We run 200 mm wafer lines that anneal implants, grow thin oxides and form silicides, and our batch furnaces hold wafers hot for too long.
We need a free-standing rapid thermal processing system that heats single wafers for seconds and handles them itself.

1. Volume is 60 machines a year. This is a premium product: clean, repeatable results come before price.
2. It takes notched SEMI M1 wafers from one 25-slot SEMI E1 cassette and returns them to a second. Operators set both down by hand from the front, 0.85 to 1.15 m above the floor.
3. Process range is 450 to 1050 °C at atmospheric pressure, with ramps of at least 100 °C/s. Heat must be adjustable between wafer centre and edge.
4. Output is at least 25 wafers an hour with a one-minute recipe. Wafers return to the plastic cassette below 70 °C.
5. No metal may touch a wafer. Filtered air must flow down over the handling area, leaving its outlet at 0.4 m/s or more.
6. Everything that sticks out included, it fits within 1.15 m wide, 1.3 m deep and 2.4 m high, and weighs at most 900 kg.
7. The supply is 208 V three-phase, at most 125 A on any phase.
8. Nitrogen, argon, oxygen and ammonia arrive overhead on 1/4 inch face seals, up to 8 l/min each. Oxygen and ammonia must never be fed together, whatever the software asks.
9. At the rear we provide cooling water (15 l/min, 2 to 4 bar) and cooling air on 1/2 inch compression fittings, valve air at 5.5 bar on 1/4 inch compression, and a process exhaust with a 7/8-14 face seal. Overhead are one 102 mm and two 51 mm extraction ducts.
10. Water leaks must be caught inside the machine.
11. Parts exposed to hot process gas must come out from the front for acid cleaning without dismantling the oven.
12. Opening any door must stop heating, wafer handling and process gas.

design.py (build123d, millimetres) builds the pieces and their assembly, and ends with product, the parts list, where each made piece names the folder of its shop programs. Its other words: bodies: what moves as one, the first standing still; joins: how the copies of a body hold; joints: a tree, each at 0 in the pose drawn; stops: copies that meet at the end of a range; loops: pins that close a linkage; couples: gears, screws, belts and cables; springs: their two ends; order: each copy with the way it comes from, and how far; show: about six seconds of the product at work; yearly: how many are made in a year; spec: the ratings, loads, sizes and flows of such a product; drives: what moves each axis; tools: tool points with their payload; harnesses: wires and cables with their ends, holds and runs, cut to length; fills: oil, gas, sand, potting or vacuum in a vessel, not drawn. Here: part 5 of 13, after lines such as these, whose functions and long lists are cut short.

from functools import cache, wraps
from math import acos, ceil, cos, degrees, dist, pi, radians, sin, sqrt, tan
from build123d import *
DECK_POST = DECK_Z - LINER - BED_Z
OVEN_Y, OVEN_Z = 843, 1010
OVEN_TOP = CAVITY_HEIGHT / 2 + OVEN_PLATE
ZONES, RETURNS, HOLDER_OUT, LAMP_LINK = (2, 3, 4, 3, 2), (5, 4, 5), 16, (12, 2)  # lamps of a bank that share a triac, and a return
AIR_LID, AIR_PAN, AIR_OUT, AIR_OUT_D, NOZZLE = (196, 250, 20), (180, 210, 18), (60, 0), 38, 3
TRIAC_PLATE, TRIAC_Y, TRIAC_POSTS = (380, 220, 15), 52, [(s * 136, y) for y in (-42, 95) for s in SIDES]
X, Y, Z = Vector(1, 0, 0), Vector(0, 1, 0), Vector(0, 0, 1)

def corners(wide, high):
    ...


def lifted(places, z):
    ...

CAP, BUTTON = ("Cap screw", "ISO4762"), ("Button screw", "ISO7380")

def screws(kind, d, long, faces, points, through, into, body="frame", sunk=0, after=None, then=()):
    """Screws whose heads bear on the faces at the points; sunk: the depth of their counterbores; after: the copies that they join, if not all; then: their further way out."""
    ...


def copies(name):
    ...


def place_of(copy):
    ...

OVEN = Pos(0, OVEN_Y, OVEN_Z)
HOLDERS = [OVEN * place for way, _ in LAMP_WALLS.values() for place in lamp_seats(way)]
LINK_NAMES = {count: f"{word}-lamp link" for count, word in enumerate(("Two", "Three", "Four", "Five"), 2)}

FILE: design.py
for flange, wall, way in zip(copies("Duct flange"), ("Oven right wall", "Bay wall"), ([10, lambda place: (Y if place.position.Y > OVEN_Y + AIR_OUT[0] else X) * 400], [10])):
    screws(BUTTON, 3, 10, lifted(place_of(flange), 4), corners(68, 28), "Duct flange", wall, after=[flange, wall], then=way)
screws(CAP, 4, 20, lifted(OVEN, OVEN_TOP + DECK_POST + TRIAC_PLATE[2]), TRIAC_POSTS, "Triac plate", "Spacer post", sunk=1.5, after=["Triac plate"])
screws(BUTTON, 5, 10, lifted(HOLDERS, HOLDER_OUT + LAMP_LINK[1]), [(0, 0)], list(LINK_NAMES.values()), "Lamp holder")
